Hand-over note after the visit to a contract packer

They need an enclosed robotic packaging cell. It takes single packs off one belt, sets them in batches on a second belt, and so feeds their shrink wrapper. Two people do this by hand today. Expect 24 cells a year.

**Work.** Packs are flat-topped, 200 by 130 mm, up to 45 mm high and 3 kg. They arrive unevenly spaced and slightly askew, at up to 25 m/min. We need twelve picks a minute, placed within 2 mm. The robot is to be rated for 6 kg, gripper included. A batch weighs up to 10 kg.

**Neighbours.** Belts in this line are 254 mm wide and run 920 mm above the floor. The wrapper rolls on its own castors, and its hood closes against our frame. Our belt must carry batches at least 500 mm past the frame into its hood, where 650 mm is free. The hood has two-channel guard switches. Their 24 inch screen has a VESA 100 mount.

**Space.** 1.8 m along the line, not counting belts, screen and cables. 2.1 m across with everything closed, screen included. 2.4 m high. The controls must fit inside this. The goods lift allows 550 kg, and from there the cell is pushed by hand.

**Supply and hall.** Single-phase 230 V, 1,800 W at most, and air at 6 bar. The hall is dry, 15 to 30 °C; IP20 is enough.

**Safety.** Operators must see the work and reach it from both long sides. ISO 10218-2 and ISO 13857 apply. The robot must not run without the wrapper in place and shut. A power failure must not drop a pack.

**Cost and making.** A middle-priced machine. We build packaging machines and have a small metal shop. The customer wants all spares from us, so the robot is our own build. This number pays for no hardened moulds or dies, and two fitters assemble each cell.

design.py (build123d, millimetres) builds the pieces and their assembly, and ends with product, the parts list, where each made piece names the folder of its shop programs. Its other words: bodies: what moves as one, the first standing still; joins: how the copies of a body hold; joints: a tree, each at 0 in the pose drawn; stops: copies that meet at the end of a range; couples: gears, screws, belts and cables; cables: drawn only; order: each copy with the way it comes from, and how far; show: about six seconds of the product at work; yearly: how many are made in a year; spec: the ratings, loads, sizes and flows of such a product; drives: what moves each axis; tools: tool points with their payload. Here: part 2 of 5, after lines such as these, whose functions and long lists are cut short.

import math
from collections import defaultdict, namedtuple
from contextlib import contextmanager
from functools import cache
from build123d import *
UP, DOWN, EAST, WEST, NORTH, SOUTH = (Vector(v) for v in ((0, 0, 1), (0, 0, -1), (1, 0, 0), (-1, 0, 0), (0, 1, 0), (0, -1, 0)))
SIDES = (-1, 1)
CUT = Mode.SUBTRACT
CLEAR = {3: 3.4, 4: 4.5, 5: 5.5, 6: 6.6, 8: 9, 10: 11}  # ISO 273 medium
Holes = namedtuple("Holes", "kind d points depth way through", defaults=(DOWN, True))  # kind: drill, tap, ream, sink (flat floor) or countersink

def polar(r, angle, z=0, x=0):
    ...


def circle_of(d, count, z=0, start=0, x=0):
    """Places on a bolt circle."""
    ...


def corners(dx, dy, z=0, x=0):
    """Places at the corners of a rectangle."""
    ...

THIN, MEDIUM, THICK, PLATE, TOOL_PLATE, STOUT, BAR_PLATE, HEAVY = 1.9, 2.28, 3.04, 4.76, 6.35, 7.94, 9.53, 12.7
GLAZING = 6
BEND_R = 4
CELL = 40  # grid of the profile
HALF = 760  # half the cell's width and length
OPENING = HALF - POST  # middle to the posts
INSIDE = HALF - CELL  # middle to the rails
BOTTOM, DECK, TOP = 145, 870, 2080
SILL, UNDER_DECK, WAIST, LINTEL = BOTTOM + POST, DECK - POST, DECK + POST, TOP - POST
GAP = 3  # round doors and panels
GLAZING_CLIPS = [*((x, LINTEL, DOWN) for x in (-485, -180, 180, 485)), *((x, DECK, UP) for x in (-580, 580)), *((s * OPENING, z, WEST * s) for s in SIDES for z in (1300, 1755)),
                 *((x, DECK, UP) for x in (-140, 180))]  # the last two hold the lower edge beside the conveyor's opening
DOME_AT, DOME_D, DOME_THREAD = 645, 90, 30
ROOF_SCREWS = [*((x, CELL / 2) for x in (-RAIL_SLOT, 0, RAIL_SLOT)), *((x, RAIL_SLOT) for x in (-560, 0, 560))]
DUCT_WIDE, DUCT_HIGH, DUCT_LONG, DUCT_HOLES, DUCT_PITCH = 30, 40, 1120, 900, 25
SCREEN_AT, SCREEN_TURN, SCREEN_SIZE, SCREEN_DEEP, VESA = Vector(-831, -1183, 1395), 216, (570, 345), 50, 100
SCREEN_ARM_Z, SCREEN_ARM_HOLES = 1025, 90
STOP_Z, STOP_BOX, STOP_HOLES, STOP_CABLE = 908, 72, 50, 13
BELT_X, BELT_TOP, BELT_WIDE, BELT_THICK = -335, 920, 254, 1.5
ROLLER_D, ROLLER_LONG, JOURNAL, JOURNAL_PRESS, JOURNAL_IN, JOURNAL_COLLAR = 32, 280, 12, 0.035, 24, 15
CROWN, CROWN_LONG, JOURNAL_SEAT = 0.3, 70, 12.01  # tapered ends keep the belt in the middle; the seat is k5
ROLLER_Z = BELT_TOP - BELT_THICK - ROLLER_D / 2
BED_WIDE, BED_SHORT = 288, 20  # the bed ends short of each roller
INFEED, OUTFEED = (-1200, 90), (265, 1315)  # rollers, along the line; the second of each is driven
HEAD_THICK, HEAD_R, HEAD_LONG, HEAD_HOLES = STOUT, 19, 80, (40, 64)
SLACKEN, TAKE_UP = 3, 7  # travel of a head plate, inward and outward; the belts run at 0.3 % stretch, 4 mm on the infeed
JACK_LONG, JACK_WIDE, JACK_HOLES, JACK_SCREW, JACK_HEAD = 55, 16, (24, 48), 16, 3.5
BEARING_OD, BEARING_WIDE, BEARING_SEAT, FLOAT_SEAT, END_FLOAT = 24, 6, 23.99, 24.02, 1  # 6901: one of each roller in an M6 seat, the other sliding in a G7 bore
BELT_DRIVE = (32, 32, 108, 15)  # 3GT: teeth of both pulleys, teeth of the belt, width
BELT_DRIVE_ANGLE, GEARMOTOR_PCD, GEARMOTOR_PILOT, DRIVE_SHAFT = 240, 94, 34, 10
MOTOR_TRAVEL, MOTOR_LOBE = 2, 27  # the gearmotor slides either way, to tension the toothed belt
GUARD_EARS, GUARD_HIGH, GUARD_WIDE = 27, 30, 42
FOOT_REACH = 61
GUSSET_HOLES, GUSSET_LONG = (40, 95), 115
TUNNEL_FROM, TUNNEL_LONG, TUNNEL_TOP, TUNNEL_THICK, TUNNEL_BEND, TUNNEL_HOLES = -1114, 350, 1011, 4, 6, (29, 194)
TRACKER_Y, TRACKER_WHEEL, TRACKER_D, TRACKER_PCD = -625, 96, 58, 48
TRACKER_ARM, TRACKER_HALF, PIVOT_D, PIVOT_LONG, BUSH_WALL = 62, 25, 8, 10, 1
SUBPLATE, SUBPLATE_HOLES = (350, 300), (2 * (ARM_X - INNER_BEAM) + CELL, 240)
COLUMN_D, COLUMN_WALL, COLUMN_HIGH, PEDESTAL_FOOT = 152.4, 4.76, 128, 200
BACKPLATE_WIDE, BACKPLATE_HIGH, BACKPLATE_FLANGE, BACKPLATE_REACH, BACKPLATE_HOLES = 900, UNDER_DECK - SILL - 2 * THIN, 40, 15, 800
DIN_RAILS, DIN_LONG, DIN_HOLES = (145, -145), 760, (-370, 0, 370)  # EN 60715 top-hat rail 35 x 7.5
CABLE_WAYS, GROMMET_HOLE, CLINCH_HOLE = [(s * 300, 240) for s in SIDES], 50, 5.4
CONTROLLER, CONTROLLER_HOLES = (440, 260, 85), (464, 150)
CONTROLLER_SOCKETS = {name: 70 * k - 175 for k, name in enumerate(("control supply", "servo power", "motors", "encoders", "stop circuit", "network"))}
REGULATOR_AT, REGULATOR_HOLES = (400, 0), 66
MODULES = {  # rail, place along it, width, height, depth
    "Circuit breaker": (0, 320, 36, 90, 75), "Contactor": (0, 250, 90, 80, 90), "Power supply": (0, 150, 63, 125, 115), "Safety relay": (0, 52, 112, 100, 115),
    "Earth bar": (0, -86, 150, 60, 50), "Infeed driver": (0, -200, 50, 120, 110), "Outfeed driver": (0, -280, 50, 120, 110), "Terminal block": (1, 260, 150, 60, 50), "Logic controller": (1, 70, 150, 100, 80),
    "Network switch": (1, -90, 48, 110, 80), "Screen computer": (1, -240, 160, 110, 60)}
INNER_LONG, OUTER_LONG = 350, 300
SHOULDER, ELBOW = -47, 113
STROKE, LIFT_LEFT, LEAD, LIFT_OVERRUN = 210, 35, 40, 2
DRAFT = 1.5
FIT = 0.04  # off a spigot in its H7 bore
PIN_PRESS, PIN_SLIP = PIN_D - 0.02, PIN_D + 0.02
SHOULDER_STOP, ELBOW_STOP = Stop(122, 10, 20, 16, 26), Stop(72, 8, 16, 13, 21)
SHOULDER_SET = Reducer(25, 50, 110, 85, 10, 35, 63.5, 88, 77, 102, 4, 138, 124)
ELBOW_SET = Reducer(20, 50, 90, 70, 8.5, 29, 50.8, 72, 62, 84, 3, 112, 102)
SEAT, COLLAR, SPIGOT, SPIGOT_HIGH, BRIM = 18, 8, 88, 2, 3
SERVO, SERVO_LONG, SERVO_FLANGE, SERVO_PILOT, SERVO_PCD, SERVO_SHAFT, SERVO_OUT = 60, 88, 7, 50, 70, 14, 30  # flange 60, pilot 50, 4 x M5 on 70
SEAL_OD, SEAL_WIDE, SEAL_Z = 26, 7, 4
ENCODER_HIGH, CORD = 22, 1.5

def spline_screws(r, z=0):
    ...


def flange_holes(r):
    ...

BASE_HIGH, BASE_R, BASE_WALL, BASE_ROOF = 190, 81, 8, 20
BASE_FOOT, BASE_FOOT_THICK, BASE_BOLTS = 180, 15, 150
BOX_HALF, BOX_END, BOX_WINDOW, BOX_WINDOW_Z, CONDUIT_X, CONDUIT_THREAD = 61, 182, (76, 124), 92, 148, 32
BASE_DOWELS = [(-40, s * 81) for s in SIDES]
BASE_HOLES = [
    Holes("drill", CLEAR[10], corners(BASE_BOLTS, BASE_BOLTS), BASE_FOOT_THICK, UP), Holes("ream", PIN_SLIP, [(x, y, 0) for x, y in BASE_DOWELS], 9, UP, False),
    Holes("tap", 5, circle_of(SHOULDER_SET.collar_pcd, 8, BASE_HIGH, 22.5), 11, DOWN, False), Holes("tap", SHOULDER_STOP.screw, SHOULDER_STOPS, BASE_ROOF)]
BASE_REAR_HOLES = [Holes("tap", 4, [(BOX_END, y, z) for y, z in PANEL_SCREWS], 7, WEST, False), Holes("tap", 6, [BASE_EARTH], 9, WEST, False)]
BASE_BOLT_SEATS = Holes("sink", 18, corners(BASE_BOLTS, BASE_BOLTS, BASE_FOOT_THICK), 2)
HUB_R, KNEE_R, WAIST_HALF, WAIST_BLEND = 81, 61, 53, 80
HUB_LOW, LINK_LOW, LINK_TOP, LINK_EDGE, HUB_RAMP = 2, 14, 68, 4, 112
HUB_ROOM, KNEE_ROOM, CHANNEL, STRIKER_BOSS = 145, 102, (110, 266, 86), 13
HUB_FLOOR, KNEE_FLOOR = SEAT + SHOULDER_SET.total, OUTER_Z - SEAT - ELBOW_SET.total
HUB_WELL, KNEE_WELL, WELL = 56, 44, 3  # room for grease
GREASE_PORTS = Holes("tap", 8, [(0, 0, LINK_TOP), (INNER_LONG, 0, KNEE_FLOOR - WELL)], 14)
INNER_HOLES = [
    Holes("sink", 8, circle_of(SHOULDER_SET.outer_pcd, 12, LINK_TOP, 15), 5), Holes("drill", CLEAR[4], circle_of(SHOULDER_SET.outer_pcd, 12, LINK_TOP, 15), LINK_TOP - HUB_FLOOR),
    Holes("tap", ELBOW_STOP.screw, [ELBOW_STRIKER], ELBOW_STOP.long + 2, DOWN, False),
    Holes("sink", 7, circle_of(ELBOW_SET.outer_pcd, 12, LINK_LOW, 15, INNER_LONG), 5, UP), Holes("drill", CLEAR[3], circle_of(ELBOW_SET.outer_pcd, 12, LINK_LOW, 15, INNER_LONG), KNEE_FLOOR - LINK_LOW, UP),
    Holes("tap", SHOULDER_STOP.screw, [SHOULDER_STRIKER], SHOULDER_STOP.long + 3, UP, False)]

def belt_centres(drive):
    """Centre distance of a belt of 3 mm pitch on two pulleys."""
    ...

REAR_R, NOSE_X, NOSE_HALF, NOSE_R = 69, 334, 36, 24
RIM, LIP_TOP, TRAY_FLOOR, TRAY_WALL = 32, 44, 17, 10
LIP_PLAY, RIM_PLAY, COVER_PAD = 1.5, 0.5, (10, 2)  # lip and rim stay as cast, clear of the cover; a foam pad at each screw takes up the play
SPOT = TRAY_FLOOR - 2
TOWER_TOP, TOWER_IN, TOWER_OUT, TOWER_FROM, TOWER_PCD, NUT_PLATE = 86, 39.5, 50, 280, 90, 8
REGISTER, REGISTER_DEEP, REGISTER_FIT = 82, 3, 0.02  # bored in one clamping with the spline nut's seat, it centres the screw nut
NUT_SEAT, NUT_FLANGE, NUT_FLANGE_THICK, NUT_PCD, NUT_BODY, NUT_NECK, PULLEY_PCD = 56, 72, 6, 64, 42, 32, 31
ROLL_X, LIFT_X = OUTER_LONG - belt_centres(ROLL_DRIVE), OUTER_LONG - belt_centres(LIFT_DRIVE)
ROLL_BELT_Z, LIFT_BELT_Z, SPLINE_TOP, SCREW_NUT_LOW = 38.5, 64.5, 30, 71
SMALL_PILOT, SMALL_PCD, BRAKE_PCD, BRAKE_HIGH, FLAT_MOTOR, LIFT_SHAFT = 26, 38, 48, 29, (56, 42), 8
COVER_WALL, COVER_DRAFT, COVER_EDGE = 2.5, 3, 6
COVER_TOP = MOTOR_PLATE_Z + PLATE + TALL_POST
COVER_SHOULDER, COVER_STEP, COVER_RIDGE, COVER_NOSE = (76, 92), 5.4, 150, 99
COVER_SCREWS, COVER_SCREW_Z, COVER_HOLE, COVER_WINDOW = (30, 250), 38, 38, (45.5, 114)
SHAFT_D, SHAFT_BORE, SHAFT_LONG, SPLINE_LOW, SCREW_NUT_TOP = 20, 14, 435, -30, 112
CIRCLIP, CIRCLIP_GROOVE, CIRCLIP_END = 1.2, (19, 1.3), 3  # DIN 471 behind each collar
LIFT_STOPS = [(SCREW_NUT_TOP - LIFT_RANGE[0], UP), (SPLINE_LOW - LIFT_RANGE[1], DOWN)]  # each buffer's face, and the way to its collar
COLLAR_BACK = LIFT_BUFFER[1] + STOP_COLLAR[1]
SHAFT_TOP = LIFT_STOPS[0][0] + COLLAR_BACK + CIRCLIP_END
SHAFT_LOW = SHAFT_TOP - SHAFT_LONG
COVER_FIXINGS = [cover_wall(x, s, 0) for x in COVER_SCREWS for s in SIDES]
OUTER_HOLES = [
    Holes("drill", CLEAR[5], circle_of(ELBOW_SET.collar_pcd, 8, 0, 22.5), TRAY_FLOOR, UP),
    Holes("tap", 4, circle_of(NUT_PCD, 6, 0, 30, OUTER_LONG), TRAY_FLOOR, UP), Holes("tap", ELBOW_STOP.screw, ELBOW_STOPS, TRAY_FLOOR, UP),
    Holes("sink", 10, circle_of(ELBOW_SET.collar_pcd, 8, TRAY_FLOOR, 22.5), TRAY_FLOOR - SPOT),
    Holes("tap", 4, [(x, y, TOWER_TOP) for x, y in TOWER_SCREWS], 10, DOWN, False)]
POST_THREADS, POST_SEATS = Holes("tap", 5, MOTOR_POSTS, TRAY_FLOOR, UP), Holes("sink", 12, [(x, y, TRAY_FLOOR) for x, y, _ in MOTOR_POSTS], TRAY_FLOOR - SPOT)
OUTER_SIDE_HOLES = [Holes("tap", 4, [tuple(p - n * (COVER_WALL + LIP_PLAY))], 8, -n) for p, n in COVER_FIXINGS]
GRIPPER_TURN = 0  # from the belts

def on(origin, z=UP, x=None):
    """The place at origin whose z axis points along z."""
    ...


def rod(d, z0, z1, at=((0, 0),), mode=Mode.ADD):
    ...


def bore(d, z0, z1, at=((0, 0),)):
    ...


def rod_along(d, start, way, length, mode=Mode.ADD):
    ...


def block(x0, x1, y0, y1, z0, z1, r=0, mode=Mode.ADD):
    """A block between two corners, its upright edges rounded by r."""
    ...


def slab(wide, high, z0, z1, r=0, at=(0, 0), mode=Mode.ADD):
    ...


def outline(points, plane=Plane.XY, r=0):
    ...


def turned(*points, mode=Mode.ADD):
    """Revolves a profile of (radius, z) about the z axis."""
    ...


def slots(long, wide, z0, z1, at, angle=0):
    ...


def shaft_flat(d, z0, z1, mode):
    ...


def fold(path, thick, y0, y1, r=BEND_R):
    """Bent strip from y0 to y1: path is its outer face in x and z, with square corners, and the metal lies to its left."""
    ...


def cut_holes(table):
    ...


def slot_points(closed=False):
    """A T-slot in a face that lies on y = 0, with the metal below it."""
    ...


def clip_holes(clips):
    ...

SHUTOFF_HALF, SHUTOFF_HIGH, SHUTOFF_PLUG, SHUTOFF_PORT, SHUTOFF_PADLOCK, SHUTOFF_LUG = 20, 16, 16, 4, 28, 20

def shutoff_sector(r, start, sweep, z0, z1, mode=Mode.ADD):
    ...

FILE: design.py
def make_shutoff_plug():
    """Drawn open. A quarter turn shuts the inlet, opens the cell's line to the exhaust, and lays the lever's eye over the body's."""
    with BuildPart() as plug:
        rod(SHUTOFF_PLUG, -10, SHUTOFF_HIGH + 1)
        rod(SHUTOFF_PLUG + 3, 6, 10)
        shutoff_sector(12.5, 270 - SHUTOFF_LUG / 2, SHUTOFF_LUG, SHUTOFF_HIGH - 2.5, SHUTOFF_HIGH + 1)
        rod(28, SHUTOFF_HIGH + 0.3, SHUTOFF_HIGH + 6)
        block(0, SHUTOFF_PADLOCK + 18, -7, 7, SHUTOFF_HIGH + 0.3, SHUTOFF_HIGH + 6, 3)
        bore(6, SHUTOFF_HIGH, SHUTOFF_HIGH + 6, [(SHUTOFF_PADLOCK, 0)])
        for way in (EAST, WEST, SOUTH):
            rod_along(SHUTOFF_PORT, (0, 0, 0), way, SHUTOFF_PLUG, CUT)
    return plug.part


def make_end_glazing():
    with BuildPart() as pane:
        block(GAP - OPENING, OPENING - GAP, DECK + GAP, LINTEL - GAP, 0, GLAZING, 3)
        slab(BED_WIDE + 24, 2 * (TUNNEL_TOP + 4 - DECK), 0, GLAZING, 8, (BELT_X, DECK), CUT)  # the tunnel guards this opening at the infeed, and the interlocked wrapper at the outfeed
        bore(CLEAR[6], 0, GLAZING, clip_holes(GLAZING_CLIPS))
    return pane.part


def make_roof_panel():
    with BuildPart() as pane:
        block(-HALF, HALF, 1, HALF, 0, GLAZING, 3)
        bore(CLEAR[6], 0, GLAZING, ROOF_SCREWS)
        bore(DOME_THREAD + 0.5, 0, GLAZING, [(s * DOME_AT, DOME_AT) for s in SIDES])
    return pane.part


def make_dome_base():
    with BuildPart() as base:
        turned((5, -20), (DOME_THREAD / 2, -20), (DOME_THREAD / 2, 0), (DOME_D / 2, 0), (DOME_D / 2, 20), (0, 20), (0, -8), (5, -8))
    return base.part


def make_dome_lens():
    r = DOME_D / 2 - 1
    with BuildPart() as lens:
        with BuildSketch(Plane.XZ):
            with BuildLine():
                Polyline((0, 26 + r), (0, 20), (r, 20), (r, 26))
                RadiusArc((r, 26), (0, 26 + r), -r)
            make_face()
        revolve(axis=Axis.Z)
    return lens.part


def make_duct():
    """Slotted trunking; its back lies on z = 0, along x."""
    with BuildPart() as duct:
        slab(DUCT_LONG, DUCT_WIDE, 0, DUCT_HIGH - 1.5)
        slab(DUCT_LONG, DUCT_WIDE - 3, 2, DUCT_HIGH, mode=CUT)
        with Locations((0, 0, 22)), GridLocations(DUCT_PITCH, 1, DUCT_LONG // DUCT_PITCH, 1):
            Box(8, DUCT_WIDE, 20, mode=CUT)
        bore(CLEAR[6], 0, 2, [(s * DUCT_HOLES / 2, 0) for s in SIDES])
    return duct.part


def make_duct_lid():
    with BuildPart() as lid:
        slab(DUCT_LONG, DUCT_WIDE + 2, DUCT_HIGH - 6, DUCT_HIGH)
        slab(DUCT_LONG, DUCT_WIDE, DUCT_HIGH - 6, DUCT_HIGH - 1.5, mode=CUT)
    return lid.part


SCREEN_PLACE = on(SCREEN_AT, polar(1, SCREEN_TURN), polar(1, SCREEN_TURN + 90))
SCREEN_ARM_PLACE = on((-HALF, -INSIDE, SCREEN_ARM_Z), WEST, SOUTH)
SCREEN_GLASS = (527, 296)


def make_screen_case():
    with BuildPart() as case:
        slab(*SCREEN_SIZE, -24, 0, 5)
        chamfer(case.edges().group_by(Axis.Z)[-1], 3)
        with BuildSketch(Plane.XY.offset(-24)):
            RectangleRounded(520, 300, 20)
        extrude(amount=24 - SCREEN_DEEP, taper=40)
        slab(SCREEN_GLASS[0] + 3, SCREEN_GLASS[1] + 3, -5, 0, mode=CUT)
        bore(4, -SCREEN_DEEP, 10 - SCREEN_DEEP, corners(VESA, VESA))  # VESA 100
        bore(5, -1, 0, [(170 + 16 * k, -161) for k in range(5)])  # keys
    return case.part


def make_screen_glass():
    with BuildPart() as glass:
        slab(*SCREEN_GLASS, -5, -2)
    return glass.part


SCREEN_PIVOT = Vector(0, 20, 38)


def make_screen_arm_plate():
    """It lies on z = 0; the arm drops on its upright pin."""
    with BuildPart() as plate:
        slab(60, SCREEN_ARM_HOLES + 18, 0, 6, 6)
        block(-12, 12, -28, 20, 6, 30, 3)
        rod_along(46, SCREEN_PIVOT, SOUTH, 52)
        rod_along(20, SCREEN_PIVOT, NORTH, 30)
        bore(CLEAR[6], 0, 6, corners(CELL, SCREEN_ARM_HOLES))
    return plate.part


def make_screen_arm():
    """A rising link and the VESA head."""
    head = SCREEN_ARM_PLACE.inverse() * SCREEN_PLACE * Pos(0, 0, -SCREEN_DEEP)
    wrist = (head * Pos(0, 0, -50)).position
    with BuildPart() as arm:
        rod_along(46, SCREEN_PIVOT, NORTH, 68)
        start, end = SCREEN_PIVOT + NORTH * 45, wrist + SOUTH * 40
        rod_along(40, start, end - start, (end - start).length)
        rod_along(46, wrist + SOUTH * 70, NORTH, 95)
        with Locations(head):
            rod(36, -45, -4)
            with Locations((0, 0, -2)):
                Box(VESA + 16, VESA + 16, 4)
            bore(CLEAR[4], -4, 0, corners(VESA, VESA))
        rod_along(20, SCREEN_PIVOT, NORTH, 30, CUT)
    return arm.part


STOP_SCREWS = corners(CELL, STOP_HOLES, 6)[::2]


def make_stop_box():
    with BuildPart() as box:
        slab(STOP_BOX, STOP_BOX, 0, 36, 6)
        slab(STOP_BOX - 5, STOP_BOX - 5, 6, 36, 4, mode=CUT)
        bore(CLEAR[6], 0, 6, STOP_SCREWS)
        rod_along(12, (0, -STOP_BOX / 2, STOP_CABLE), SOUTH, 5)  # its cord grip
        rod_along(5, (0, -STOP_BOX / 2 - 5, STOP_CABLE), NORTH, 9, CUT)
    return box.part


def make_stop_lid():
    with BuildPart() as lid:
        slab(STOP_BOX, STOP_BOX, 36, 58, 6)
        fillet(lid.edges().group_by(Axis.Z)[-1], 3)
        slab(STOP_BOX - 5, STOP_BOX - 5, 36, 55, 4, mode=CUT)
        rod(44, 58, 68)
        bore(22, 55, 68)  # 22 mm mounting hole
        bore(6, 56.5, 58, corners(STOP_BOX - 15, STOP_BOX - 15))
    return lid.part


def make_stop_button():
    with BuildPart() as button:
        turned((0, 30), (11, 30), (11, 76), (20, 78), (20, 92), (16, 97), (0, 98))
    return button.part


# ======== Control cabinet ========

RAIL_SCREWS = [(x, y, 1) for y in DIN_RAILS for x in DIN_HOLES]
REGULATOR_SCREWS = [(REGULATOR_AT[0] + s * REGULATOR_HOLES / 2, REGULATOR_AT[1], 3) for s in SIDES]


def make_backplate():
    """Its front lies on z = 0; x is the height."""
    h = BACKPLATE_HIGH / 2
    with BuildPart() as plate:
        fold([(-h, BACKPLATE_FLANGE), (-h, 0), (h, 0), (h, BACKPLATE_FLANGE)], THIN, -BACKPLATE_WIDE / 2, BACKPLATE_WIDE / 2)
        bore(CLINCH_HOLE, 0, THIN, [(p[1], p[0]) for p in RAIL_SCREWS + REGULATOR_SCREWS + corners(*CONTROLLER_HOLES)])
        bore(GROMMET_HOLE, 0, THIN, [(z, y) for y, z in CABLE_WAYS])
        for s in SIDES:
            rod_along(CLEAR[6], (-h, s * BACKPLATE_HOLES / 2, BACKPLATE_REACH), EAST, 2 * h, CUT)
    return plate.part


def make_din_rail():
    half = [(13.5, 0), (13.5, 6.5), (17.5, 6.5), (17.5, 7.5), (12.5, 7.5), (12.5, 1)]
    with BuildPart() as rail:
        extrude(outline(half + [(-y, z) for y, z in half[::-1]], Plane.YZ), DIN_LONG / 2, both=True)
        bore(CLEAR[4], 0, 1, [(x, 0) for x in DIN_HOLES])
    return rail.part


def make_module(name):
    """A device that clips on the top-hat rail, with a row of terminals at top and bottom."""
    _, _, wide, high, deep = MODULES[name]
    with BuildPart() as module:
        slab(wide, high, 4, 0.7 * deep)
        slab(wide, high - 32, 0.7 * deep, deep)
        slab(wide, 35, 6.5, 7.5, mode=CUT)
        slab(wide, 33.8, 4, 6.5, mode=CUT)
        count = max(2, wide // 16)
        with Locations((0, 0, 0.7 * deep)), GridLocations(wide / count, high - 16, count, 2):
            Box(5, 5, 8, mode=CUT)
    return module.part


def make_controller():
    wide, high, deep = CONTROLLER
    with BuildPart() as case:
        slab(wide, high, 0, deep, 4)
        slab(CONTROLLER_HOLES[0] + 16, CONTROLLER_HOLES[1] + 30, 0, 2, 4)
        bore(CLEAR[4], 0, 2, corners(*CONTROLLER_HOLES))
        for x in CONTROLLER_SOCKETS.values():
            block(x - 25, x + 25, high / 2, high / 2 + 14, 30, 55)
        with Locations((0, 0, deep)), GridLocations(14, 1, 20, 1):
            Box(5, 160, 4, mode=CUT)
    return case.part


def make_regulator():
    with BuildPart() as unit:
        slab(REGULATOR_HOLES + 14, 24, 0, 3, 3)
        block(-10, 10, -12, 12, 3, 20)
        block(-22, 22, -14, 14, 20, 62, 3)
        rod_along(38, (0, -14, 44), SOUTH, 80)
        rod_along(32, (0, 14, 46), NORTH, 45)
        rod(26, 62, 76)
        bore(CLEAR[4], 0, 3, [(s * REGULATOR_HOLES / 2, 0) for s in SIDES])
    return unit.part


# ======== Toothed belts and pulleys, 3GT ========

def pitch_radius(teeth):
    return teeth * 3 / (2 * math.pi)


def belt_run(drive):
    """Slant and length of the straight runs."""
    span = belt_centres(drive)
    slant = math.asin((pitch_radius(drive[0]) - pitch_radius(drive[1])) / span)
    return slant, span * math.cos(slant)


def make_toothed_belt(drive):
    """Round the driving pulley at the origin and the driven one on +x; centred on z = 0."""
    r1, r2, span, (a, run) = pitch_radius(drive[0]), pitch_radius(drive[1]), belt_centres(drive), belt_run(drive)
    wrap = r2 * (math.pi - 2 * a)

    def point(s, h):
        if s < run:
            return (r1 + h) * math.sin(a) + s * math.cos(a), (r1 + h) * math.cos(a) - s * math.sin(a)
        if s < run + wrap:
            return polar(r2 + h, math.degrees(math.pi / 2 - a - (s - run) / r2), 0, span)[:2]
        if s < 2 * run + wrap:
            return span + (r2 + h) * math.sin(a) - (s - run - wrap) * math.cos(a), -(r2 + h) * math.cos(a) - (s - run - wrap) * math.sin(a)
        return polar(r1 + h, math.degrees(a - math.pi / 2 - (s - 2 * run - wrap) / r1))[:2]

    tooth = ((-0.95, -0.37), (-0.5, -1.45), (0.5, -1.45), (0.95, -0.37))
    with BuildPart() as belt:
        with BuildSketch():
            with BuildLine():
                Line(point(0, 0.8), point(run, 0.8))
                ThreePointArc(point(run, 0.8), (span + r2 + 0.8, 0), point(run + wrap, 0.8))
                Line(point(run + wrap, 0.8), point(2 * run + wrap, 0.8))
                ThreePointArc(point(2 * run + wrap, 0.8), (-r1 - 0.8, 0), point(0, 0.8))
            make_face()
            add(outline([point(3 * k + 1.5 + u, h) for k in range(drive[2]) for u, h in tooth][::-1]), mode=CUT)
        extrude(amount=drive[3] / 2, both=True)
    return belt.part


def pulley_teeth(drive, driven):
    """The toothed rim, centred on z = 0."""
    teeth, (a, run) = drive[driven], belt_run(drive)
    r = pitch_radius(teeth)
    first = math.degrees(math.pi / 2 - a - (1.5 - run * driven) % 3 / r)
    groove = ((-1.05, -0.4), (-0.65, -1.65), (0.65, -1.65), (1.05, -0.4))
    extrude(outline([polar(r + h, first + math.degrees((3 * k + u) / r))[:2] for k in range(teeth) for u, h in groove]), drive[3] / 2 + 0.5, both=True)


def pulley_screw_z(drive):
    return drive[3] / 2 + 5


def make_motor_pulley(drive, shaft):
    """Flanged, with its hub on +z; the flat of its bore carries the torque, and a set screw along x holds it endwise."""
    face = drive[3] / 2 + 0.5
    with BuildPart() as pulley:
        pulley_teeth(drive, 0)
        for s in SIDES:
            rod(2 * pitch_radius(drive[0]) + 3, s * face, s * (face + 1))
        rod(shaft + 8, face, face + 8)
        bore(shaft, -face - 1, face + 8)
        shaft_flat(shaft, -face - 1, face + 8, Mode.ADD)
        rod_along(4, (0, 0, pulley_screw_z(drive)), EAST, shaft / 2 + 4, CUT)
    return pulley.part


def make_nut_pulley(drive, reach):
    """It bolts to a nut's face, which lies reach above the belt."""
    face = drive[3] / 2 + 0.5
    with BuildPart() as pulley:
        pulley_teeth(drive, 1)
        rod(NUT_BODY + 4, 0, reach + 1.5)
        bore(NUT_BODY, reach, reach + 2)  # pilot
        bore(SHAFT_D + 2, -20, 20)
        bore(CLEAR[3], -20, 20, circle_of(PULLEY_PCD, 6))
        bore(6, -face, reach - 6, circle_of(PULLEY_PCD, 6))
    return pulley.part


# ======== Conveyors ========

@cache
def bed_section():
    """Across the belt; the rollers' axis lies on y = 0."""
    w, deck = BED_WIDE / 2, ROLLER_D / 2 - 0.1
    ribs = [p for x in (88, 32) for p in ((x + 2, deck - 4), (x + 2, -8), (x - 2, -8), (x - 2, deck - 4))]
    half = [(w - 15, deck), (w - 15, 18), (w, 18), (w, -19.5), (w - 15.5, -19.5), (w - 15.5, deck - 4), *ribs]
    with BuildSketch(mode=Mode.PRIVATE) as section:
        add(outline((half + [(-x, y) for x, y in half[::-1]])[::-1]))
        with Locations(*[Location((s * w, 0), -90 * s) for s in SIDES]):
            add(outline(slot_points()), mode=CUT)
    return section.sketch


def bed(ends):
    with BuildPart() as bar:
        extrude(bed_section(), ends[1] - ends[0] - 2 * BED_SHORT)
    return bar.part


def make_infeed_bed():
    return bed(INFEED)


def make_outfeed_bed():
    return bed(OUTFEED)


def make_flat_belt(ends):
    span = ends[1] - ends[0]
    with BuildPart() as belt:
        with BuildSketch(Plane.YZ):
            SlotCenterToCenter(span, ROLLER_D + 2 * BELT_THICK)
            SlotCenterToCenter(span, ROLLER_D, mode=CUT)
        extrude(amount=BELT_WIDE / 2, both=True)
    return belt.part


ROLLER_HOLES = [Holes("ream", JOURNAL, [(0, 0, s * ROLLER_LONG / 2)], JOURNAL_IN + 2, DOWN * s, False) for s in SIDES]
JOURNAL_STEP = (BED_WIDE - ROLLER_LONG) / 2
PULLEY_OUT = HEAD_THICK + 17  # from the bed's side to the middle of the toothed belt


ROLLER_END = [(ROLLER_D / 2 - CROWN - 0.5, ROLLER_LONG / 2), (ROLLER_D / 2 - CROWN, ROLLER_LONG / 2 - 0.5), (ROLLER_D / 2, ROLLER_LONG / 2 - CROWN_LONG)]


def make_roller():
    with BuildPart() as roller:
        shaft_of([(r, -z) for r, z in ROLLER_END] + ROLLER_END[::-1])
        cut_holes(ROLLER_HOLES)
    return roller.part


JOURNAL_END = JOURNAL_STEP + BEARING_WIDE + 1


def journal_profile(driven, stock=0):
    """(radius, z); z = 0 is the roller's end, and stock is left on both seats for grinding."""
    press, seat, end, r = (JOURNAL + JOURNAL_PRESS) / 2, JOURNAL_SEAT / 2, JOURNAL_END, (DRIVE_SHAFT - 0.02) / 2
    tip = [(r, end), (r, end + 26.5), (r - 0.5, end + 27)] if driven else []
    return [(press - 0.5, -JOURNAL_IN), (press + stock, 1.5 - JOURNAL_IN), (press + stock, 0), (JOURNAL_COLLAR / 2, 0), (JOURNAL_COLLAR / 2, JOURNAL_STEP),
            (seat + stock, JOURNAL_STEP), (seat + stock, end - 0.5), (seat - 0.5, end), *tip]


def shaft_of(points):
    turned((0, points[0][1]), *points, (0, points[-1][1]))


JOURNAL_FLAT = JOURNAL_STEP + HEAD_THICK + 1  # where it begins: the pulley stops on its end


def make_idler_journal():
    with BuildPart() as journal:
        shaft_of(journal_profile(False))
    return journal.part


def make_drive_journal():
    with BuildPart() as journal:
        shaft_of(journal_profile(True))
        shaft_flat(DRIVE_SHAFT, JOURNAL_FLAT, 50, CUT)
    return journal.part


def head_features(floating=False):
    """Bearing seat on the inner face (z = 0), and the slots that tension the belt."""
    bore(FLOAT_SEAT if floating else BEARING_SEAT, 0, BEARING_WIDE + END_FLOAT * floating)
    bore(BEARING_OD - 4, 0, HEAD_THICK)
    slots(CLEAR[6] + SLACKEN + TAKE_UP, CLEAR[6], 0, HEAD_THICK, [((SLACKEN - TAKE_UP) / 2 - x, 0) for x in HEAD_HOLES])


def make_head_plate(floating=False):
    with BuildPart() as plate:
        with BuildSketch() as plan:
            Circle(HEAD_R)
            Rectangle(HEAD_LONG, 2 * HEAD_R, align=(Align.MAX, Align.CENTER))
            fillet(plan.vertices().group_by(Axis.X)[0], 4)
        extrude(amount=HEAD_THICK)
        head_features(floating)
    return plate.part


def make_float_plate():
    """Its bearing slides in a deeper seat, 1 mm either way, and so takes up the tolerance of the bed's width."""
    return make_head_plate(True)


JACK_THREAD = Holes("tap", 5, [(0, 0, BAR_PLATE / 2)], JACK_SCREW, WEST, False)


def make_jack_block():
    """It lies on the bed's side; the head of the screw in its end, at x = 0, pushes a head plate outward."""
    with BuildPart() as jack:
        block(-JACK_LONG, 0, -JACK_WIDE / 2, JACK_WIDE / 2, 0, BAR_PLATE, 2)
        bore(CLEAR[6], 0, BAR_PLATE, [(-x, 0) for x in JACK_HOLES])
        cut_holes([JACK_THREAD])
    return jack.part


GEARMOTOR_PLACE = Location(polar(belt_centres(BELT_DRIVE), BELT_DRIVE_ANGLE), BELT_DRIVE_ANGLE - 180)  # its x points at the roller


def by_gearmotor(points):
    return [tuple((GEARMOTOR_PLACE * Pos(p)).position) for p in points]


GUARD_SCREWS = [(belt_centres(BELT_DRIVE) / 2, s * GUARD_EARS, 0) for s in SIDES]
DRIVE_PLATE_HOLES = [Holes("tap", 4, by_gearmotor(GUARD_SCREWS), HEAD_THICK, UP)]


def make_drive_plate():
    lobe = [p[:2] for p in by_gearmotor(corners(2 * MOTOR_LOBE, 2 * MOTOR_LOBE))]
    with BuildPart() as plate:
        with BuildSketch() as plan:
            add(outline([(0, 0), (2 * HEAD_R - HEAD_LONG - 12, 0), lobe[3], *lobe[:2]]))
            offset(amount=HEAD_R)
            with Locations((-HEAD_LONG / 2 - HEAD_R, 0)):
                RectangleRounded(HEAD_LONG - 2 * HEAD_R, 2 * HEAD_R, 4)  # a square tail for the jack screw
        extrude(amount=HEAD_THICK)
        head_features()
        for d, points in ((GEARMOTOR_PILOT + 1, [(0, 0, 0)]), (CLEAR[6], circle_of(GEARMOTOR_PCD, 4, 0, 45))):
            slots(d + 2 * MOTOR_TRAVEL, d, 0, HEAD_THICK, by_gearmotor(points), BELT_DRIVE_ANGLE)
        cut_holes(DRIVE_PLATE_HOLES)
    return plate.part


def make_belt_guard():
    span = belt_centres(BELT_DRIVE)
    middle = (span - MOTOR_TRAVEL) / 2
    with BuildPart() as guard:
        with BuildSketch():
            with Locations((middle, 0)):
                SlotCenterToCenter(span + MOTOR_TRAVEL, GUARD_WIDE)
        extrude(amount=GUARD_HIGH)
        slab(14, 2 * GUARD_EARS + 12, 0, 3, 4, (span / 2, 0))
        slots(span + MOTOR_TRAVEL + GUARD_WIDE - 5, GUARD_WIDE - 5, 0, GUARD_HIGH - 2.5, [(middle, 0)])
        bore(CLEAR[4], 0, 3, GUARD_SCREWS)
    return guard.part


def make_gearmotor_case():
    with BuildPart() as case:
        slab(80, 80, -46, 0, 6)
        rod(76, -104, -46)
        rod(GEARMOTOR_PILOT, 0, 3)
        bore(DRIVE_SHAFT + 0.1, -10, 3)
        bore(20.1, -30, -10)
        bore(6, -12, 0, circle_of(GEARMOTOR_PCD, 4, 0, 45))
    return case.part


def make_gearmotor_shaft():
    with BuildPart() as shaft:
        rod(DRIVE_SHAFT, -11, PULLEY_OUT + 9)
        rod(20, -29.95, -10.05)
        shaft_flat(DRIVE_SHAFT, HEAD_THICK + 1, 40, CUT)
    return shaft.part


def make_conveyor_foot():
    with BuildPart() as foot:
        fold([(0, ROLLER_Z - DECK + 13), (0, 0), (FOOT_REACH + 14, 0)], THICK, -20, 20)
        bore(CLEAR[6], 0, THICK, [(FOOT_REACH, 0)])
        rod_along(CLEAR[6], (0, 0, ROLLER_Z - DECK), EAST, THICK, CUT)
    return foot.part


GUSSET_RAIL_HOLES = [DECK - ROLLER_Z - CELL / 2 - k * CELL for k in (0, 1)]
GUSSET_FLANGE_HOLE = 20


def gusset(hand):
    """The web lies on z = 0 against the bed; the flange on x = 0 bears on the waist rail."""
    low, deck = UNDER_DECK - ROLLER_Z, DECK - ROLLER_Z
    web = [(BEND_R + MEDIUM, low), (22, low), (55, -20), (GUSSET_LONG, -20), (GUSSET_LONG, 16), (12, 16), (12, deck - 2), (BEND_R + MEDIUM, deck - 2)]
    with BuildPart() as plate:
        fold([(0, 34), (0, 0), (10, 0)], MEDIUM, *sorted((hand * low, hand * (deck - 2))))
        extrude(outline([(x, hand * y) for x, y in web]), MEDIUM, dir=UP)
        bore(CLEAR[6], 0, MEDIUM, [(x, 0) for x in GUSSET_HOLES])
        for y in GUSSET_RAIL_HOLES:
            rod_along(CLEAR[6], (0, hand * y, GUSSET_FLANGE_HOLE), EAST, MEDIUM, CUT)
    return plate.part


def make_left_gusset():
    return gusset(1)


def make_right_gusset():
    return gusset(-1)


def make_side_guide():
    with BuildPart() as guide:
        extrude(outline([(28, -13), (75, -13), (75, 70), (50, 70), (28, 58)], r=5), THICK, dir=UP)
        bore(CLEAR[6], 0, THICK, [(x, 0) for x in HEAD_HOLES])
    return guide.part


def make_tunnel_guard():
    """Upside down: its top lies on z = 0, and y runs along the belt."""
    w, axis = BED_WIDE / 2 + TUNNEL_THICK, TUNNEL_TOP - ROLLER_Z
    with BuildPart() as guard:
        fold([(-w, axis + 16), (-w, 0), (w, 0), (w, axis + 16)], TUNNEL_THICK, 0, TUNNEL_LONG, TUNNEL_BEND)
        block(-w, w, -HALF - GUSSET_LONG - 4 - TUNNEL_FROM, TUNNEL_LONG, axis - 19, axis + 16, mode=CUT)  # clears the gussets
        for y in TUNNEL_HOLES:
            rod_along(CLEAR[6], (-w, y, axis), EAST, 2 * w, CUT)
    return guard.part


def make_photo_eye():
    with BuildPart() as eye:
        block(-11, 11, -10, 24, 0, 3, 2)
        block(-11, 11, 20, 44, 0, 14, 2)
        bore(CLEAR[6], 0, 3)
        bore(8, 0, 1, [(0, 32)])
    return eye.part


TRACKER_Z = BELT_TOP + TRACKER_WHEEL / 2 - DECK
TRACKER_REACH, TRACKER_FOOT_HOLES, TRACKER_OUT, TRACKER_SCREW_Z = FOOT_REACH - 8, 28, 38, -19
TRACKER_LIFT = math.degrees(math.acos((TRACKER_HALF + TRACKER_D / 2) / TRACKER_ARM))  # until the encoder meets the bracket's edge; the wheel rises 30 mm


def make_tracker_bracket():
    with BuildPart() as bracket:
        fold([(0, TRACKER_Z + 36), (0, 0), (TRACKER_REACH + 14, 0)], THICK, -TRACKER_HALF, TRACKER_HALF)
        bore(CLEAR[6], 0, THICK, [(TRACKER_REACH, s * TRACKER_FOOT_HOLES / 2) for s in SIDES])
        rod_along(6.2, (0, 0, TRACKER_Z), EAST, THICK, CUT)
    return bracket.part


def make_tracker_arm():
    """It trails from its pivot and carries the encoder. Their weight keeps the wheel on the belt with about 7 N, over the splice and as both wear."""
    with BuildPart() as arm:
        with BuildSketch() as plan:
            Circle(TRACKER_D / 2)
            with Locations((0, -TRACKER_ARM / 2)):
                SlotCenterToCenter(TRACKER_ARM, 24, rotation=90)
            fillet([v for v in plan.vertices() if abs(abs(v.X) - 12) < 0.01 and v.Y > -TRACKER_D / 2], 8)
        extrude(amount=STOUT)
        bore(20, 0, STOUT)
        bore(CLEAR[4], 0, STOUT, circle_of(TRACKER_PCD, 3))
        bore(PIVOT_D + 2 * BUSH_WALL, 0, STOUT, [(0, -TRACKER_ARM)])
    return arm.part


def make_tracker_body():
    """Its face lies on z = 0, its body toward +z."""
    with BuildPart() as body:
        turned((0, 0), (TRACKER_D / 2, 0), (TRACKER_D / 2, 16), (31, 16), (31, 66), (27, 72), (0, 72))
        block(20, 42, -14, 14, 40, 68, 3)
        rod_along(20, (42, 0, 54), EAST, 36)  # its plug
        bore(10.1, 0, 10)
        bore(16.1, 10, 20)
        bore(4, 0, 9, circle_of(TRACKER_PCD, 3))
    return body.part


def make_tracker_shaft():
    with BuildPart() as shaft:
        rod(10, -TRACKER_OUT, 11)
        rod(16, 10.05, 19.95)
        shaft_flat(10, -TRACKER_OUT, TRACKER_SCREW_Z + 7, CUT)
    return shaft.part


def make_tracker_wheel():
    """It runs on the belt's outer 14 mm."""
    r, z = TRACKER_WHEEL / 2, -TRACKER_OUT
    with BuildPart() as wheel:
        turned((5, z), (r, z), (r, z + 12), (r - 6, z + 12), (r - 6, z + 6), (9, z + 6), (9, TRACKER_SCREW_Z + 5), (5, TRACKER_SCREW_Z + 5))
        rod_along(4, (0, 0, TRACKER_SCREW_Z), EAST, 9, CUT)
    return wheel.part


CAMERA_HOLES, LIGHT_HOLES = 62, 280


def make_camera():
    with BuildPart() as camera:
        slab(CAMERA_HOLES + 16, 30, 0, 6, 3)
        slab(42, 36, 6, 52, 4)
        turned((0, 52), (15, 52), (15, 62), (17, 62), (17, 88), (13, 88), (13, 85), (0, 85))
        bore(CLEAR[6], 0, 6, [(s * CAMERA_HOLES / 2, 0) for s in SIDES])
    return camera.part


def make_light_bar():
    with BuildPart() as bar:
        slab(LIGHT_HOLES + 20, 30, 0, 6, 3)
        slab(LIGHT_HOLES - 20, 34, 0, 24, 3)
        slab(LIGHT_HOLES - 40, 20, 23, 24, mode=CUT)
        bore(CLEAR[6], 0, 6, [(s * LIGHT_HOLES / 2, 0) for s in SIDES])
    return bar.part


# ======== Pedestal ========

PEDESTAL_DOWELS = [Holes("ream", PIN_PRESS, [(x, y, HEAVY) for x, y in BASE_DOWELS], HEAVY)]


def make_subplate():
    with BuildPart() as plate:
        slab(*SUBPLATE, 0, HEAVY, 6)
        bore(CLEAR[8], 0, HEAVY, corners(*SUBPLATE_HOLES))
        bore(8, 0, HEAVY, corners(BASE_BOLTS, BASE_BOLTS))
    return plate.part


def make_pedestal_foot():
    with BuildPart() as plate:
        slab(PEDESTAL_FOOT, PEDESTAL_FOOT, 0, HEAVY, 4)
        bore(CLEAR[8], 0, HEAVY, corners(BASE_BOLTS, BASE_BOLTS))
        bore(100, 0, HEAVY)
    return plate.part


def make_pedestal_column():
    with BuildPart() as tube:
        rod(COLUMN_D, 0, COLUMN_HIGH)
        bore(COLUMN_D - 2 * COLUMN_WALL, 0, COLUMN_HIGH)
    return tube.part


def make_pedestal_top():
    with BuildPart() as plate:
        slab(BASE_FOOT, BASE_FOOT, 0, HEAVY, 10)
        bore(10, 0, HEAVY, corners(BASE_BOLTS, BASE_BOLTS))  # the key for the foot's screws goes through these
        bore(100, 0, HEAVY)
        cut_holes(PEDESTAL_DOWELS)
    return plate.part


# ======== Arm: castings and cover ========

def lean(rise, angle=DRAFT):
    return abs(rise) * math.tan(math.radians(angle))

def drafted(lower, upper):
    with BuildPart(mode=Mode.PRIVATE) as body:
        loft([lower, upper], ruled=True)
    return body.part


def round_edges(part, z, r):
    """Rounds the edges that lie at height z."""
    return part.fillet(r, [e for e in part.edges() if abs(e.bounding_box().min.Z - z) < 0.01 and abs(e.bounding_box().max.Z - z) < 0.01])


def lead_in(d, z, way=UP, x=0):
    """Chamfers the mouth of a bore by 0.5."""
    with Locations(on((x, 0, z), way)):
        Cone(d / 2 - 0.5, d / 2 + 1.5, 2, mode=CUT)


def base_plan(z, inset, end=BOX_END):
    """The column and the connector box behind it."""
    r, half = BASE_R - inset - lean(z, 1), BOX_HALF - inset - lean(z, 1)
    with BuildSketch(Plane.XY.offset(z), mode=Mode.PRIVATE) as plan:
        Circle(r)
        Rectangle(end - lean(z, 1), 2 * half, align=(Align.MIN, Align.CENTER))
        fillet(plan.vertices().group_by(Axis.X)[-1], 14 - inset)
        fillet([v for v in plan.vertices() if 10 < v.X < r and abs(abs(v.Y) - half) < 0.01], 12 + inset)
    return plan.sketch


@cache
def base_room():
    """The hollow of the base, with the window for the connectors."""
    roof = BASE_HIGH - BASE_ROOF
    with BuildPart() as hollow:
        add(round_edges(drafted(base_plan(-4, BASE_WALL, BOX_END - 11), base_plan(roof, BASE_WALL, BOX_END - 11)), roof, 4))
        with BuildSketch(Plane.YZ.offset(BOX_END)):
            with Locations((0, BOX_WINDOW_Z)):
                RectangleRounded(*BOX_WINDOW, 8)
        extrude(amount=-20)
    return hollow.part


@cache
def base_outside(stock=0, rear=0):
    """As cast, with stock under the foot and on the top; rear draws the box out."""
    with BuildPart() as casting:
        add(drafted(base_plan(-stock, 0, BOX_END + 40), base_plan(BASE_HIGH + stock, 0, BOX_END + 40)))
        with BuildSketch(Plane.XY.offset(-stock)):
            RectangleRounded(BASE_FOOT + 2 * lean(stock), BASE_FOOT + 2 * lean(stock), 12 + lean(stock))
        extrude(amount=BASE_FOOT_THICK + stock, taper=DRAFT)
        fillet([e for e in casting.edges() if abs(e.center().Z - BASE_FOOT_THICK) < 0.01 and max(abs(e.center().X), abs(e.center().Y)) < BASE_R + 1], 3)
        block(BOX_END + rear, BOX_END + 50, -BASE_R, BASE_R, -stock, BASE_HIGH + stock, mode=CUT)
    return casting.part


def make_base():
    with BuildPart() as base:
        add(base_outside())
        add(base_room(), mode=CUT)
        bore(SPIGOT, BASE_HIGH - BASE_ROOF - 1, BASE_HIGH)
        lead_in(SPIGOT, BASE_HIGH)
        bore(CONDUIT_THREAD, BASE_HIGH - BASE_ROOF - 5, BASE_HIGH, [(CONDUIT_X, 0)])  # M32 x 1.5
        cut_holes([*BASE_HOLES, *BASE_REAR_HOLES, BASE_BOLT_SEATS])
    return base.part


def link_plan(z, inset):
    """Hub, waist and knee of the inner link."""
    with BuildSketch(Plane.XY.offset(z), mode=Mode.PRIVATE) as plan:
        Circle(HUB_R - inset)
        with Locations((INNER_LONG, 0)):
            Circle(KNEE_R - inset)
        Rectangle(INNER_LONG, 2 * (WAIST_HALF - inset), align=(Align.MIN, Align.CENTER))
        fillet([v for v in plan.vertices() if abs(abs(v.Y) - WAIST_HALF + inset) < 0.01], WAIST_BLEND + inset)
    return plan.sketch


def room(plan, z0, z1, r=4):
    """A drafted pocket from its mouth at z0 to its rounded floor at z1."""
    with BuildPart(mode=Mode.PRIVATE) as pocket:
        extrude(Pos(0, 0, z0) * plan, abs(z1 - z0), dir=UP if z1 > z0 else DOWN, taper=DRAFT)
    return round_edges(pocket.part, z1, r)


def disc(d, x=0):
    with BuildSketch(mode=Mode.PRIVATE) as plan:
        with Locations((x, 0)):
            Circle(d / 2)
    return plan.sketch


LINK_PARTING = LINK_TOP - LINK_EDGE


def knee_room():
    return room(disc(KNEE_ROOM, INNER_LONG), LINK_TOP, KNEE_FLOOR + BRIM) + room(disc(KNEE_WELL, INNER_LONG), KNEE_FLOOR + BRIM, KNEE_FLOOR - WELL, 3)


@cache
def inner_link_casting():
    start, end, wide = CHANNEL
    half = [(end, wide / 2), (start, wide / 2), (start, STRIKER_BOSS), (SHOULDER_STOP.r + STRIKER_BOSS, STRIKER_BOSS)]
    with BuildPart() as casting:
        add(drafted(link_plan(HUB_LOW, lean(LINK_PARTING - HUB_LOW, 1)), link_plan(LINK_PARTING, 0)))
        add(drafted(link_plan(LINK_PARTING, 0), link_plan(LINK_TOP - 1.2, 1.2)))
        add(drafted(link_plan(LINK_TOP - 1.2, 1.2), link_plan(LINK_TOP, LINK_EDGE)))
        turned((HUB_R - 3, HUB_LOW - 1), (HUB_R - 3, HUB_LOW), (HUB_RAMP, LINK_LOW), (2 * INNER_LONG, LINK_LOW), (2 * INNER_LONG, HUB_LOW - 1), mode=CUT)
        add(room(disc(HUB_ROOM), HUB_LOW, HUB_FLOOR - BRIM), mode=CUT)
        add(room(disc(HUB_WELL), HUB_FLOOR - BRIM, HUB_FLOOR + WELL, 3), mode=CUT)
        add(knee_room(), mode=CUT)
        add(room(outline(half + [(x, -y) for x, y in half[::-1]], r=11), HUB_LOW, LINK_TOP - 9), mode=CUT)
    return casting.part


def make_inner_link():
    with BuildPart() as link:
        add(inner_link_casting())
        bore(SHOULDER_SET.od, HUB_FLOOR - 10, HUB_FLOOR)
        lead_in(SHOULDER_SET.od, HUB_FLOOR - BRIM, DOWN)
        bore(ELBOW_SET.od, KNEE_FLOOR, KNEE_FLOOR + 10, [(INNER_LONG, 0)])
        lead_in(ELBOW_SET.od, KNEE_FLOOR + BRIM, UP, INNER_LONG)
        cut_holes([*INNER_HOLES, GREASE_PORTS])
    return link.part


def arm_plan(z, inset, step=0):
    """Outline of the outer link and its cover: round at the elbow, blunt at the nose; step narrows the elbow end alone."""
    rear, nose = REAR_R - inset - step, NOSE_R - inset
    angle = math.degrees(math.atan2(NOSE_HALF, NOSE_X) + math.acos((rear - nose) / math.hypot(NOSE_X, NOSE_HALF)))
    a, b, c, d = [(x, y + lift) for (x, y, _), lift in ((polar(rear, angle), 0), *((polar(nose, t, 0, NOSE_X), NOSE_HALF) for t in (angle, angle / 2, 0)))]
    ma, mb, mc, md = [(x, -y) for x, y in (a, b, c, d)]
    with BuildSketch(Plane.XY.offset(z), mode=Mode.PRIVATE) as plan:
        with BuildLine():
            ThreePointArc(a, (-rear, 0), ma)
            Line(ma, mb)
            ThreePointArc(mb, mc, md)
            Line(md, d)
            ThreePointArc(d, c, b)
            Line(b, a)
        make_face()
    return plan.sketch


@cache
def outer_link_casting(stock=0):
    """As cast, with stock on the tower."""
    tower = TOWER_TOP + stock
    seat = (COVER_WALL + LIP_PLAY) / math.cos(math.radians(COVER_DRAFT))
    with BuildSketch(mode=Mode.PRIVATE) as tray:
        add(arm_plan(0, TRAY_WALL))
        with Locations((TOWER_FROM - 8, 0)):
            Rectangle(200, 200, align=(Align.MIN, Align.CENTER), mode=CUT)
        fillet(tray.vertices().group_by(Axis.X)[-1], 6)
    with BuildSketch(mode=Mode.PRIVATE) as horseshoe:
        with Locations((OUTER_LONG, 0)):
            Circle(TOWER_OUT + lean(TOWER_TOP - LIP_TOP))
        with Locations((TOWER_FROM, 0)):
            Rectangle(200, 200, align=(Align.MAX, Align.CENTER), mode=CUT)
    with BuildSketch(mode=Mode.PRIVATE) as belt_way:
        with Locations((OUTER_LONG - 30, 0)):
            SlotCenterToCenter(60, 2 * (TOWER_IN + lean(4, DRAFT)))
    with BuildPart() as casting:
        add(drafted(arm_plan(0, -lean(RIM, 1)), arm_plan(RIM, 0)))
        add(drafted(arm_plan(RIM, seat), arm_plan(LIP_TOP, seat + lean(LIP_TOP - RIM, COVER_DRAFT))))
        extrude(Pos(0, 0, LIP_TOP) * horseshoe.sketch, tower - LIP_TOP, dir=UP, taper=DRAFT)
        fillet([e for e in casting.edges().filter_by(GeomType.CIRCLE) if abs(e.center().Z - LIP_TOP) < 0.01 and abs(e.radius - TOWER_OUT) < 2], 2)
        add(room(tray.sketch, LIP_TOP, TRAY_FLOOR, 3), mode=CUT)
        add(room(belt_way.sketch, TOWER_TOP + 4, TRAY_FLOOR, 2), mode=CUT)
        add(room(disc(FLAT_MOTOR[0] + 6, LIFT_X), TRAY_FLOOR, 6, 2), mode=CUT)  # the lift motor is sunk in here
    return casting.part


def make_outer_link():
    with BuildPart() as link:
        add(outer_link_casting())
        bore(SPIGOT, 0, TRAY_FLOOR)
        bore(NUT_SEAT, 0, TRAY_FLOOR, [(OUTER_LONG, 0)])
        lead_in(SPIGOT, 0, DOWN)
        bore(NUT_FLANGE + 1, SPOT, TRAY_FLOOR + 3, [(OUTER_LONG, 0)])
        bore(REGISTER, TOWER_TOP - REGISTER_DEEP, TOWER_TOP, [(OUTER_LONG, 0)])
        cut_holes([*OUTER_HOLES, POST_THREADS, POST_SEATS, *OUTER_SIDE_HOLES])
    return link.part


@cache
def cover_body(wall, low=RIM):
    """The cover as a solid from the height low, wall inside its skin."""
    slope = (COVER_TOP - COVER_NOSE) / (NOSE_X + NOSE_R - COVER_RIDGE)
    side = wall / math.cos(math.radians(COVER_DRAFT))
    levels = [(low, 0), (COVER_SHOULDER[0] - 0.2 * wall, 0), (COVER_SHOULDER[1] - 0.2 * wall, COVER_STEP), (COVER_TOP + 1, COVER_STEP)]
    ridge, top = COVER_RIDGE - wall * math.tan(math.atan(slope) / 2), COVER_TOP - wall
    with BuildPart() as body:
        loft([arm_plan(z, side + (z - RIM) * math.tan(math.radians(COVER_DRAFT)), step) for z, step in levels], ruled=True)
        with BuildSketch(Plane.XZ) as roof:
            Polygon((-100, top), (ridge, top), (400, top - slope * (400 - ridge)), (400, 300), (-100, 300), align=None)
            fillet([v for v in roof.vertices() if abs(v.X - ridge) < 0.01], 40 - wall)
        extrude(amount=100, both=True, mode=CUT)
        crown = [f for f in body.faces() if f.normal_at().Z > 0.8]
        fillet([e for f in crown for e in f.edges() if sum(e in g.edges() for g in crown) == 1], COVER_EDGE - wall)
    return body.part


def rounded_tail(half, end):
    """Round about the elbow's axis and square at the other end."""
    with BuildSketch(mode=Mode.PRIVATE) as plan:
        Circle(half)
        Rectangle(end, 2 * half, align=(Align.MIN, Align.CENTER))
        fillet(plan.vertices().group_by(Axis.X)[-1], 5)
    return plan.sketch


COVER_HOLES = [Holes("drill", CLEAR[4], [tuple(p)], COVER_WALL + 1, -n) for p, n in COVER_FIXINGS]


def make_cover():
    with BuildPart() as cover:
        add(cover_body(0, RIM + RIM_PLAY))
        add(cover_body(COVER_WALL, RIM - 1), mode=CUT)
        bore(COVER_HOLE, COVER_NOSE, COVER_TOP, [(OUTER_LONG, 0)])
        extrude(Pos(0, 0, COVER_TOP - 5) * rounded_tail(*COVER_WINDOW), 6, mode=CUT)
        cut_holes(COVER_HOLES)
    return cover.part


# ======== Arm: shoulder and elbow drives ========
# z = 0 is the motor's face, and the output lies toward +z.

def flange_outside(r):
    boss = r.spline / 2 + 5
    return [((SPIGOT - FIT) / 2 - 0.5, -SPIGOT_HIGH), ((SPIGOT - FIT) / 2, 0.5 - SPIGOT_HIGH), ((SPIGOT - FIT) / 2, 0), (r.collar / 2, 0), (r.collar / 2, COLLAR), (boss, COLLAR), (boss, SEAT + 2)]


def flange_inside(r):
    """From the motor's side: room for its flange, its pilot, the lip seal, the wave generator's hub and the circular spline."""
    return [(41, -SPIGOT_HIGH), (41, 0), (SERVO_PILOT / 2 + 0.5, 0), (SERVO_PILOT / 2, 0.5), (SERVO_PILOT / 2, SEAL_Z), (SEAL_OD / 2 + 0.5, SEAL_Z), (SEAL_OD / 2, SEAL_Z + 1), (SEAL_OD / 2, SEAL_Z + SEAL_WIDE),
            (10, SEAL_Z + SEAL_WIDE), (10, 13), (15, 13), (15, SEAT), (r.spline / 2, SEAT), (r.spline / 2, SEAT + 1.5), (r.spline / 2 + 0.5, SEAT + 2)]


def motor_flange(r):
    with BuildPart() as flange:
        turned(*flange_outside(r), *flange_inside(r)[::-1])
        cut_holes(flange_holes(r))
    return flange.part


def make_shoulder_flange():
    return motor_flange(SHOULDER_SET)


def make_elbow_flange():
    return motor_flange(ELBOW_SET)


def o_rings(r):
    """Bore and height of the rings in the circular spline's and the flexspline's faces."""
    return [(round(r.pd) + 2, SEAT + 0.5), (r.outer_pcd - 12, SEAT + r.total - 0.5)]


def o_ring_groove(d, z0, z1):
    middle = (d + CORD) / 2
    turned((middle - 1, z0), (middle + 1, z0), (middle + 1, z1), (middle - 1, z1), mode=CUT)


def make_circular_spline(r):
    with BuildPart() as ring:
        rod(r.spline - FIT, SEAT, SEAT + r.thick)
        bore(r.pd + 0.2, SEAT, SEAT + r.thick)
        bore(CLEAR[r.screw], SEAT, SEAT + r.thick, spline_screws(r))
        o_ring_groove(o_rings(r)[0][0], SEAT, SEAT + 1.2)
    return ring.part


def make_flexspline(r):
    top = SEAT + r.total
    with BuildPart() as hat:
        rod(r.pd, SEAT + 1, top - BRIM)
        rod(r.od - FIT, top - BRIM, top)
        bore(r.pd - 1.4, SEAT, top)
        bore(CLEAR[r.screw], top - BRIM, top, circle_of(r.outer_pcd, 12, 0, 15))
        o_ring_groove(o_rings(r)[1][0], top - 1.2, top)
    return hat.part


def make_wave_generator(r):
    with BuildPart() as cam:
        turned((0, 14), (13, 14), (13, SEAT + 1), (r.pd / 2 - 0.75, SEAT + 1), (r.pd / 2 - 0.75, SEAT + r.thick), (13, SEAT + r.thick), (13, SERVO_OUT + 3), (0, SERVO_OUT + 3))
        bore(SERVO_SHAFT, 14, SERVO_OUT)
        shaft_flat(SERVO_SHAFT, 14, SERVO_OUT, Mode.ADD)
        bore(CLEAR[5], SERVO_OUT, SERVO_OUT + 3)
    return cam.part


def race_line(r, play):
    """The V of the crossed rollers."""
    z = SEAT + (r.thick + r.total - BRIM) / 2
    return [(r.race / 2 + play, z - 3.5), (r.race / 2 + play + 2.5, z), (r.race / 2 + play, z + 3.5)]


def make_roller_bearing_inner(r):
    low, high = SEAT + r.thick, SEAT + r.total - BRIM - 1.5
    with BuildPart() as ring:
        turned((r.pd / 2 + 2, low), (r.race / 2 - 0.05, low), *race_line(r, -0.05), (r.race / 2 - 0.05, high), (r.pd / 2 + 2, high))
        bore(r.screw, low, high - 2, spline_screws(r))
    return ring.part


def make_roller_bearing_outer(r):
    low, high = SEAT + r.thick + 1.5, SEAT + r.total - BRIM
    with BuildPart() as ring:
        turned((r.od / 2 - 0.25, low), (r.race / 2, low), *race_line(r, 0), (r.race / 2, high), (r.od / 2 - 0.25, high))
        bore(r.screw, low, high, circle_of(r.outer_pcd, 12, 0, 15))
    return ring.part


def make_lip_seal():
    with BuildPart() as seal:
        r = SERVO_SHAFT / 2
        turned((r + 1, 0), (SEAL_OD / 2 + 0.1, 0), (SEAL_OD / 2 + 0.1, SEAL_WIDE), (SEAL_OD / 2 - 1.5, SEAL_WIDE), (SEAL_OD / 2 - 1.5, 2), (r + 2, 2), (r + 2, 6), (r, 6), (r, 4.5), (r + 1, 2))
    return seal.part


def octagon(across, diagonal):
    c = diagonal / math.sqrt(2) - across / 2
    return [tuple(Vector(across / 2, y).rotate(Axis.Z, a))[:2] for a in range(0, 360, 90) for y in (-c, c)]


def encoder_screws(frame, z):
    return circle_of(frame - 12, 2, z, 90)


def make_servo_stator():
    with BuildPart() as case:
        slab(SERVO, SERVO, -SERVO_FLANGE, 0, 6)
        extrude(outline(octagon(SERVO, SERVO + 1), Plane.XY.offset(-SERVO_LONG)), SERVO_LONG - SERVO_FLANGE)
        rod(SERVO_PILOT - FIT, 0, 3)
        block(SERVO / 2, SERVO / 2 + 9, -10, 10, -78, -56)  # power socket
        bore(SERVO_SHAFT + 0.1, -SERVO_LONG, 3)
        bore(31, -76, -12)
        bore(CLEAR[5], -SERVO_FLANGE, 0, circle_of(SERVO_PCD, 4, 0, 45))
        bore(3, -SERVO_LONG, 8 - SERVO_LONG, encoder_screws(SERVO, 0))
    return case.part


def make_servo_rotor():
    with BuildPart() as rotor:
        rod(SERVO_SHAFT, -SERVO_LONG, SERVO_OUT)
        rod(30, -75.95, -12.05)
        rod(8, -SERVO_LONG - 10, -SERVO_LONG)
        shaft_flat(SERVO_SHAFT, 13, SERVO_OUT, CUT)
        bore(5, SERVO_OUT - 12, SERVO_OUT)
    return rotor.part


def make_encoder(frame):
    """It stands on z = 0 and takes the stub of the motor's shaft."""
    with BuildPart() as cap:
        rod(frame - 3, 0, ENCODER_HIGH)
        fillet(cap.edges().group_by(Axis.Z)[-1], 3)
        block(frame / 2 - 6, frame / 2 + 5, -7, 7, 5, 17)  # signal socket
        bore(8.4, 0, 12)
        bore(CLEAR[3], 0, 4, encoder_screws(frame, 0))
        for s in SIDES:
            block(-3.5, 3.5, s * (frame / 2 - 9.5), s * frame, 4, ENCODER_HIGH, mode=CUT)
    return cap.part


# ======== Arm: lift and roll ========
# The shaft and its nuts are drawn on the z axis, at their heights in the outer link.

GROOVE, SPLINE_GROOVES = 1.2, [GRIPPER_TURN - SHOULDER - ELBOW + 120 * k for k in range(3)]  # the first lies under the gripper hub's cone-point screw


def make_shaft():
    """Hollow ball screw spline: two right-hand helical and three straight grooves."""
    r, turns = SHAFT_D / 2, int((SHAFT_LONG - 60) // LEAD)
    with BuildPart(mode=Mode.PRIVATE) as groove:
        with BuildLine() as path:
            Helix(LEAD, LEAD, r)
        sweep(outline([(r + 1, -2.6), (r - GROOVE, -0.7), (r - GROOVE, 0.7), (r + 1, 2.6)], Plane.XZ), path.line, is_frenet=True)
    with BuildPart() as shaft:
        rod(SHAFT_D, SHAFT_LOW, SHAFT_TOP)
        chamfer(shaft.edges().filter_by(GeomType.CIRCLE), 0.5)
        bore(SHAFT_BORE, SHAFT_LOW, SHAFT_TOP)
        for a in SPLINE_GROOVES:
            bore(3.2, SHAFT_LOW, SHAFT_TOP, [polar(r, a)])
        for k in range(turns):
            add([Location((0, 0, SHAFT_TOP - 18 - (k + 1) * LEAD), a) * groove.part for a in SPLINE_GROOVES[:2]], mode=CUT)
        for z, way in LIFT_STOPS:
            z0, z1 = (z + way.Z * (COLLAR_BACK + h) for h in (0, CIRCLIP_GROOVE[1]))
            turned((CIRCLIP_GROOVE[0] / 2, z0), (r + 1, z0), (r + 1, z1), (CIRCLIP_GROOVE[0] / 2, z1), mode=CUT)
    return shaft.part


def make_nut_bearing(low, seat):
    """Flanged outer ring in which a nut turns; its flange's underside is at seat."""
    with BuildPart() as ring:
        rod(NUT_SEAT - FIT, low, seat)
        rod(NUT_FLANGE, seat, seat + NUT_FLANGE_THICK)
        bore(NUT_BODY + 0.1, low, seat + NUT_FLANGE_THICK)
        bore(NUT_BODY + 6.1, low + 3, seat + 3)
        bore(CLEAR[4], seat, seat + NUT_FLANGE_THICK, circle_of(NUT_PCD, 6, 0, 30))
    return ring.part


SPLINE_RING, SCREW_RING = (4, SPOT), (SCREW_NUT_LOW + 5, TOWER_TOP + NUT_PLATE)


def make_spline_nut():
    with BuildPart() as nut:
        rod(NUT_NECK, SPLINE_LOW, SPLINE_RING[0])
        rod(NUT_BODY, SPLINE_RING[0], SPLINE_TOP)
        rod(NUT_BODY + 6, SPLINE_RING[0] + 3.05, SPLINE_RING[1] + 2.95)
        bore(SHAFT_D + 0.06, SPLINE_LOW, SPLINE_TOP)
        rod(3.1, SPLINE_LOW, SPLINE_TOP, [polar(SHAFT_D / 2, a) for a in SPLINE_GROOVES])  # rows of balls
        bore(3, SPLINE_TOP - 8, SPLINE_TOP, circle_of(PULLEY_PCD, 6))
    return nut.part
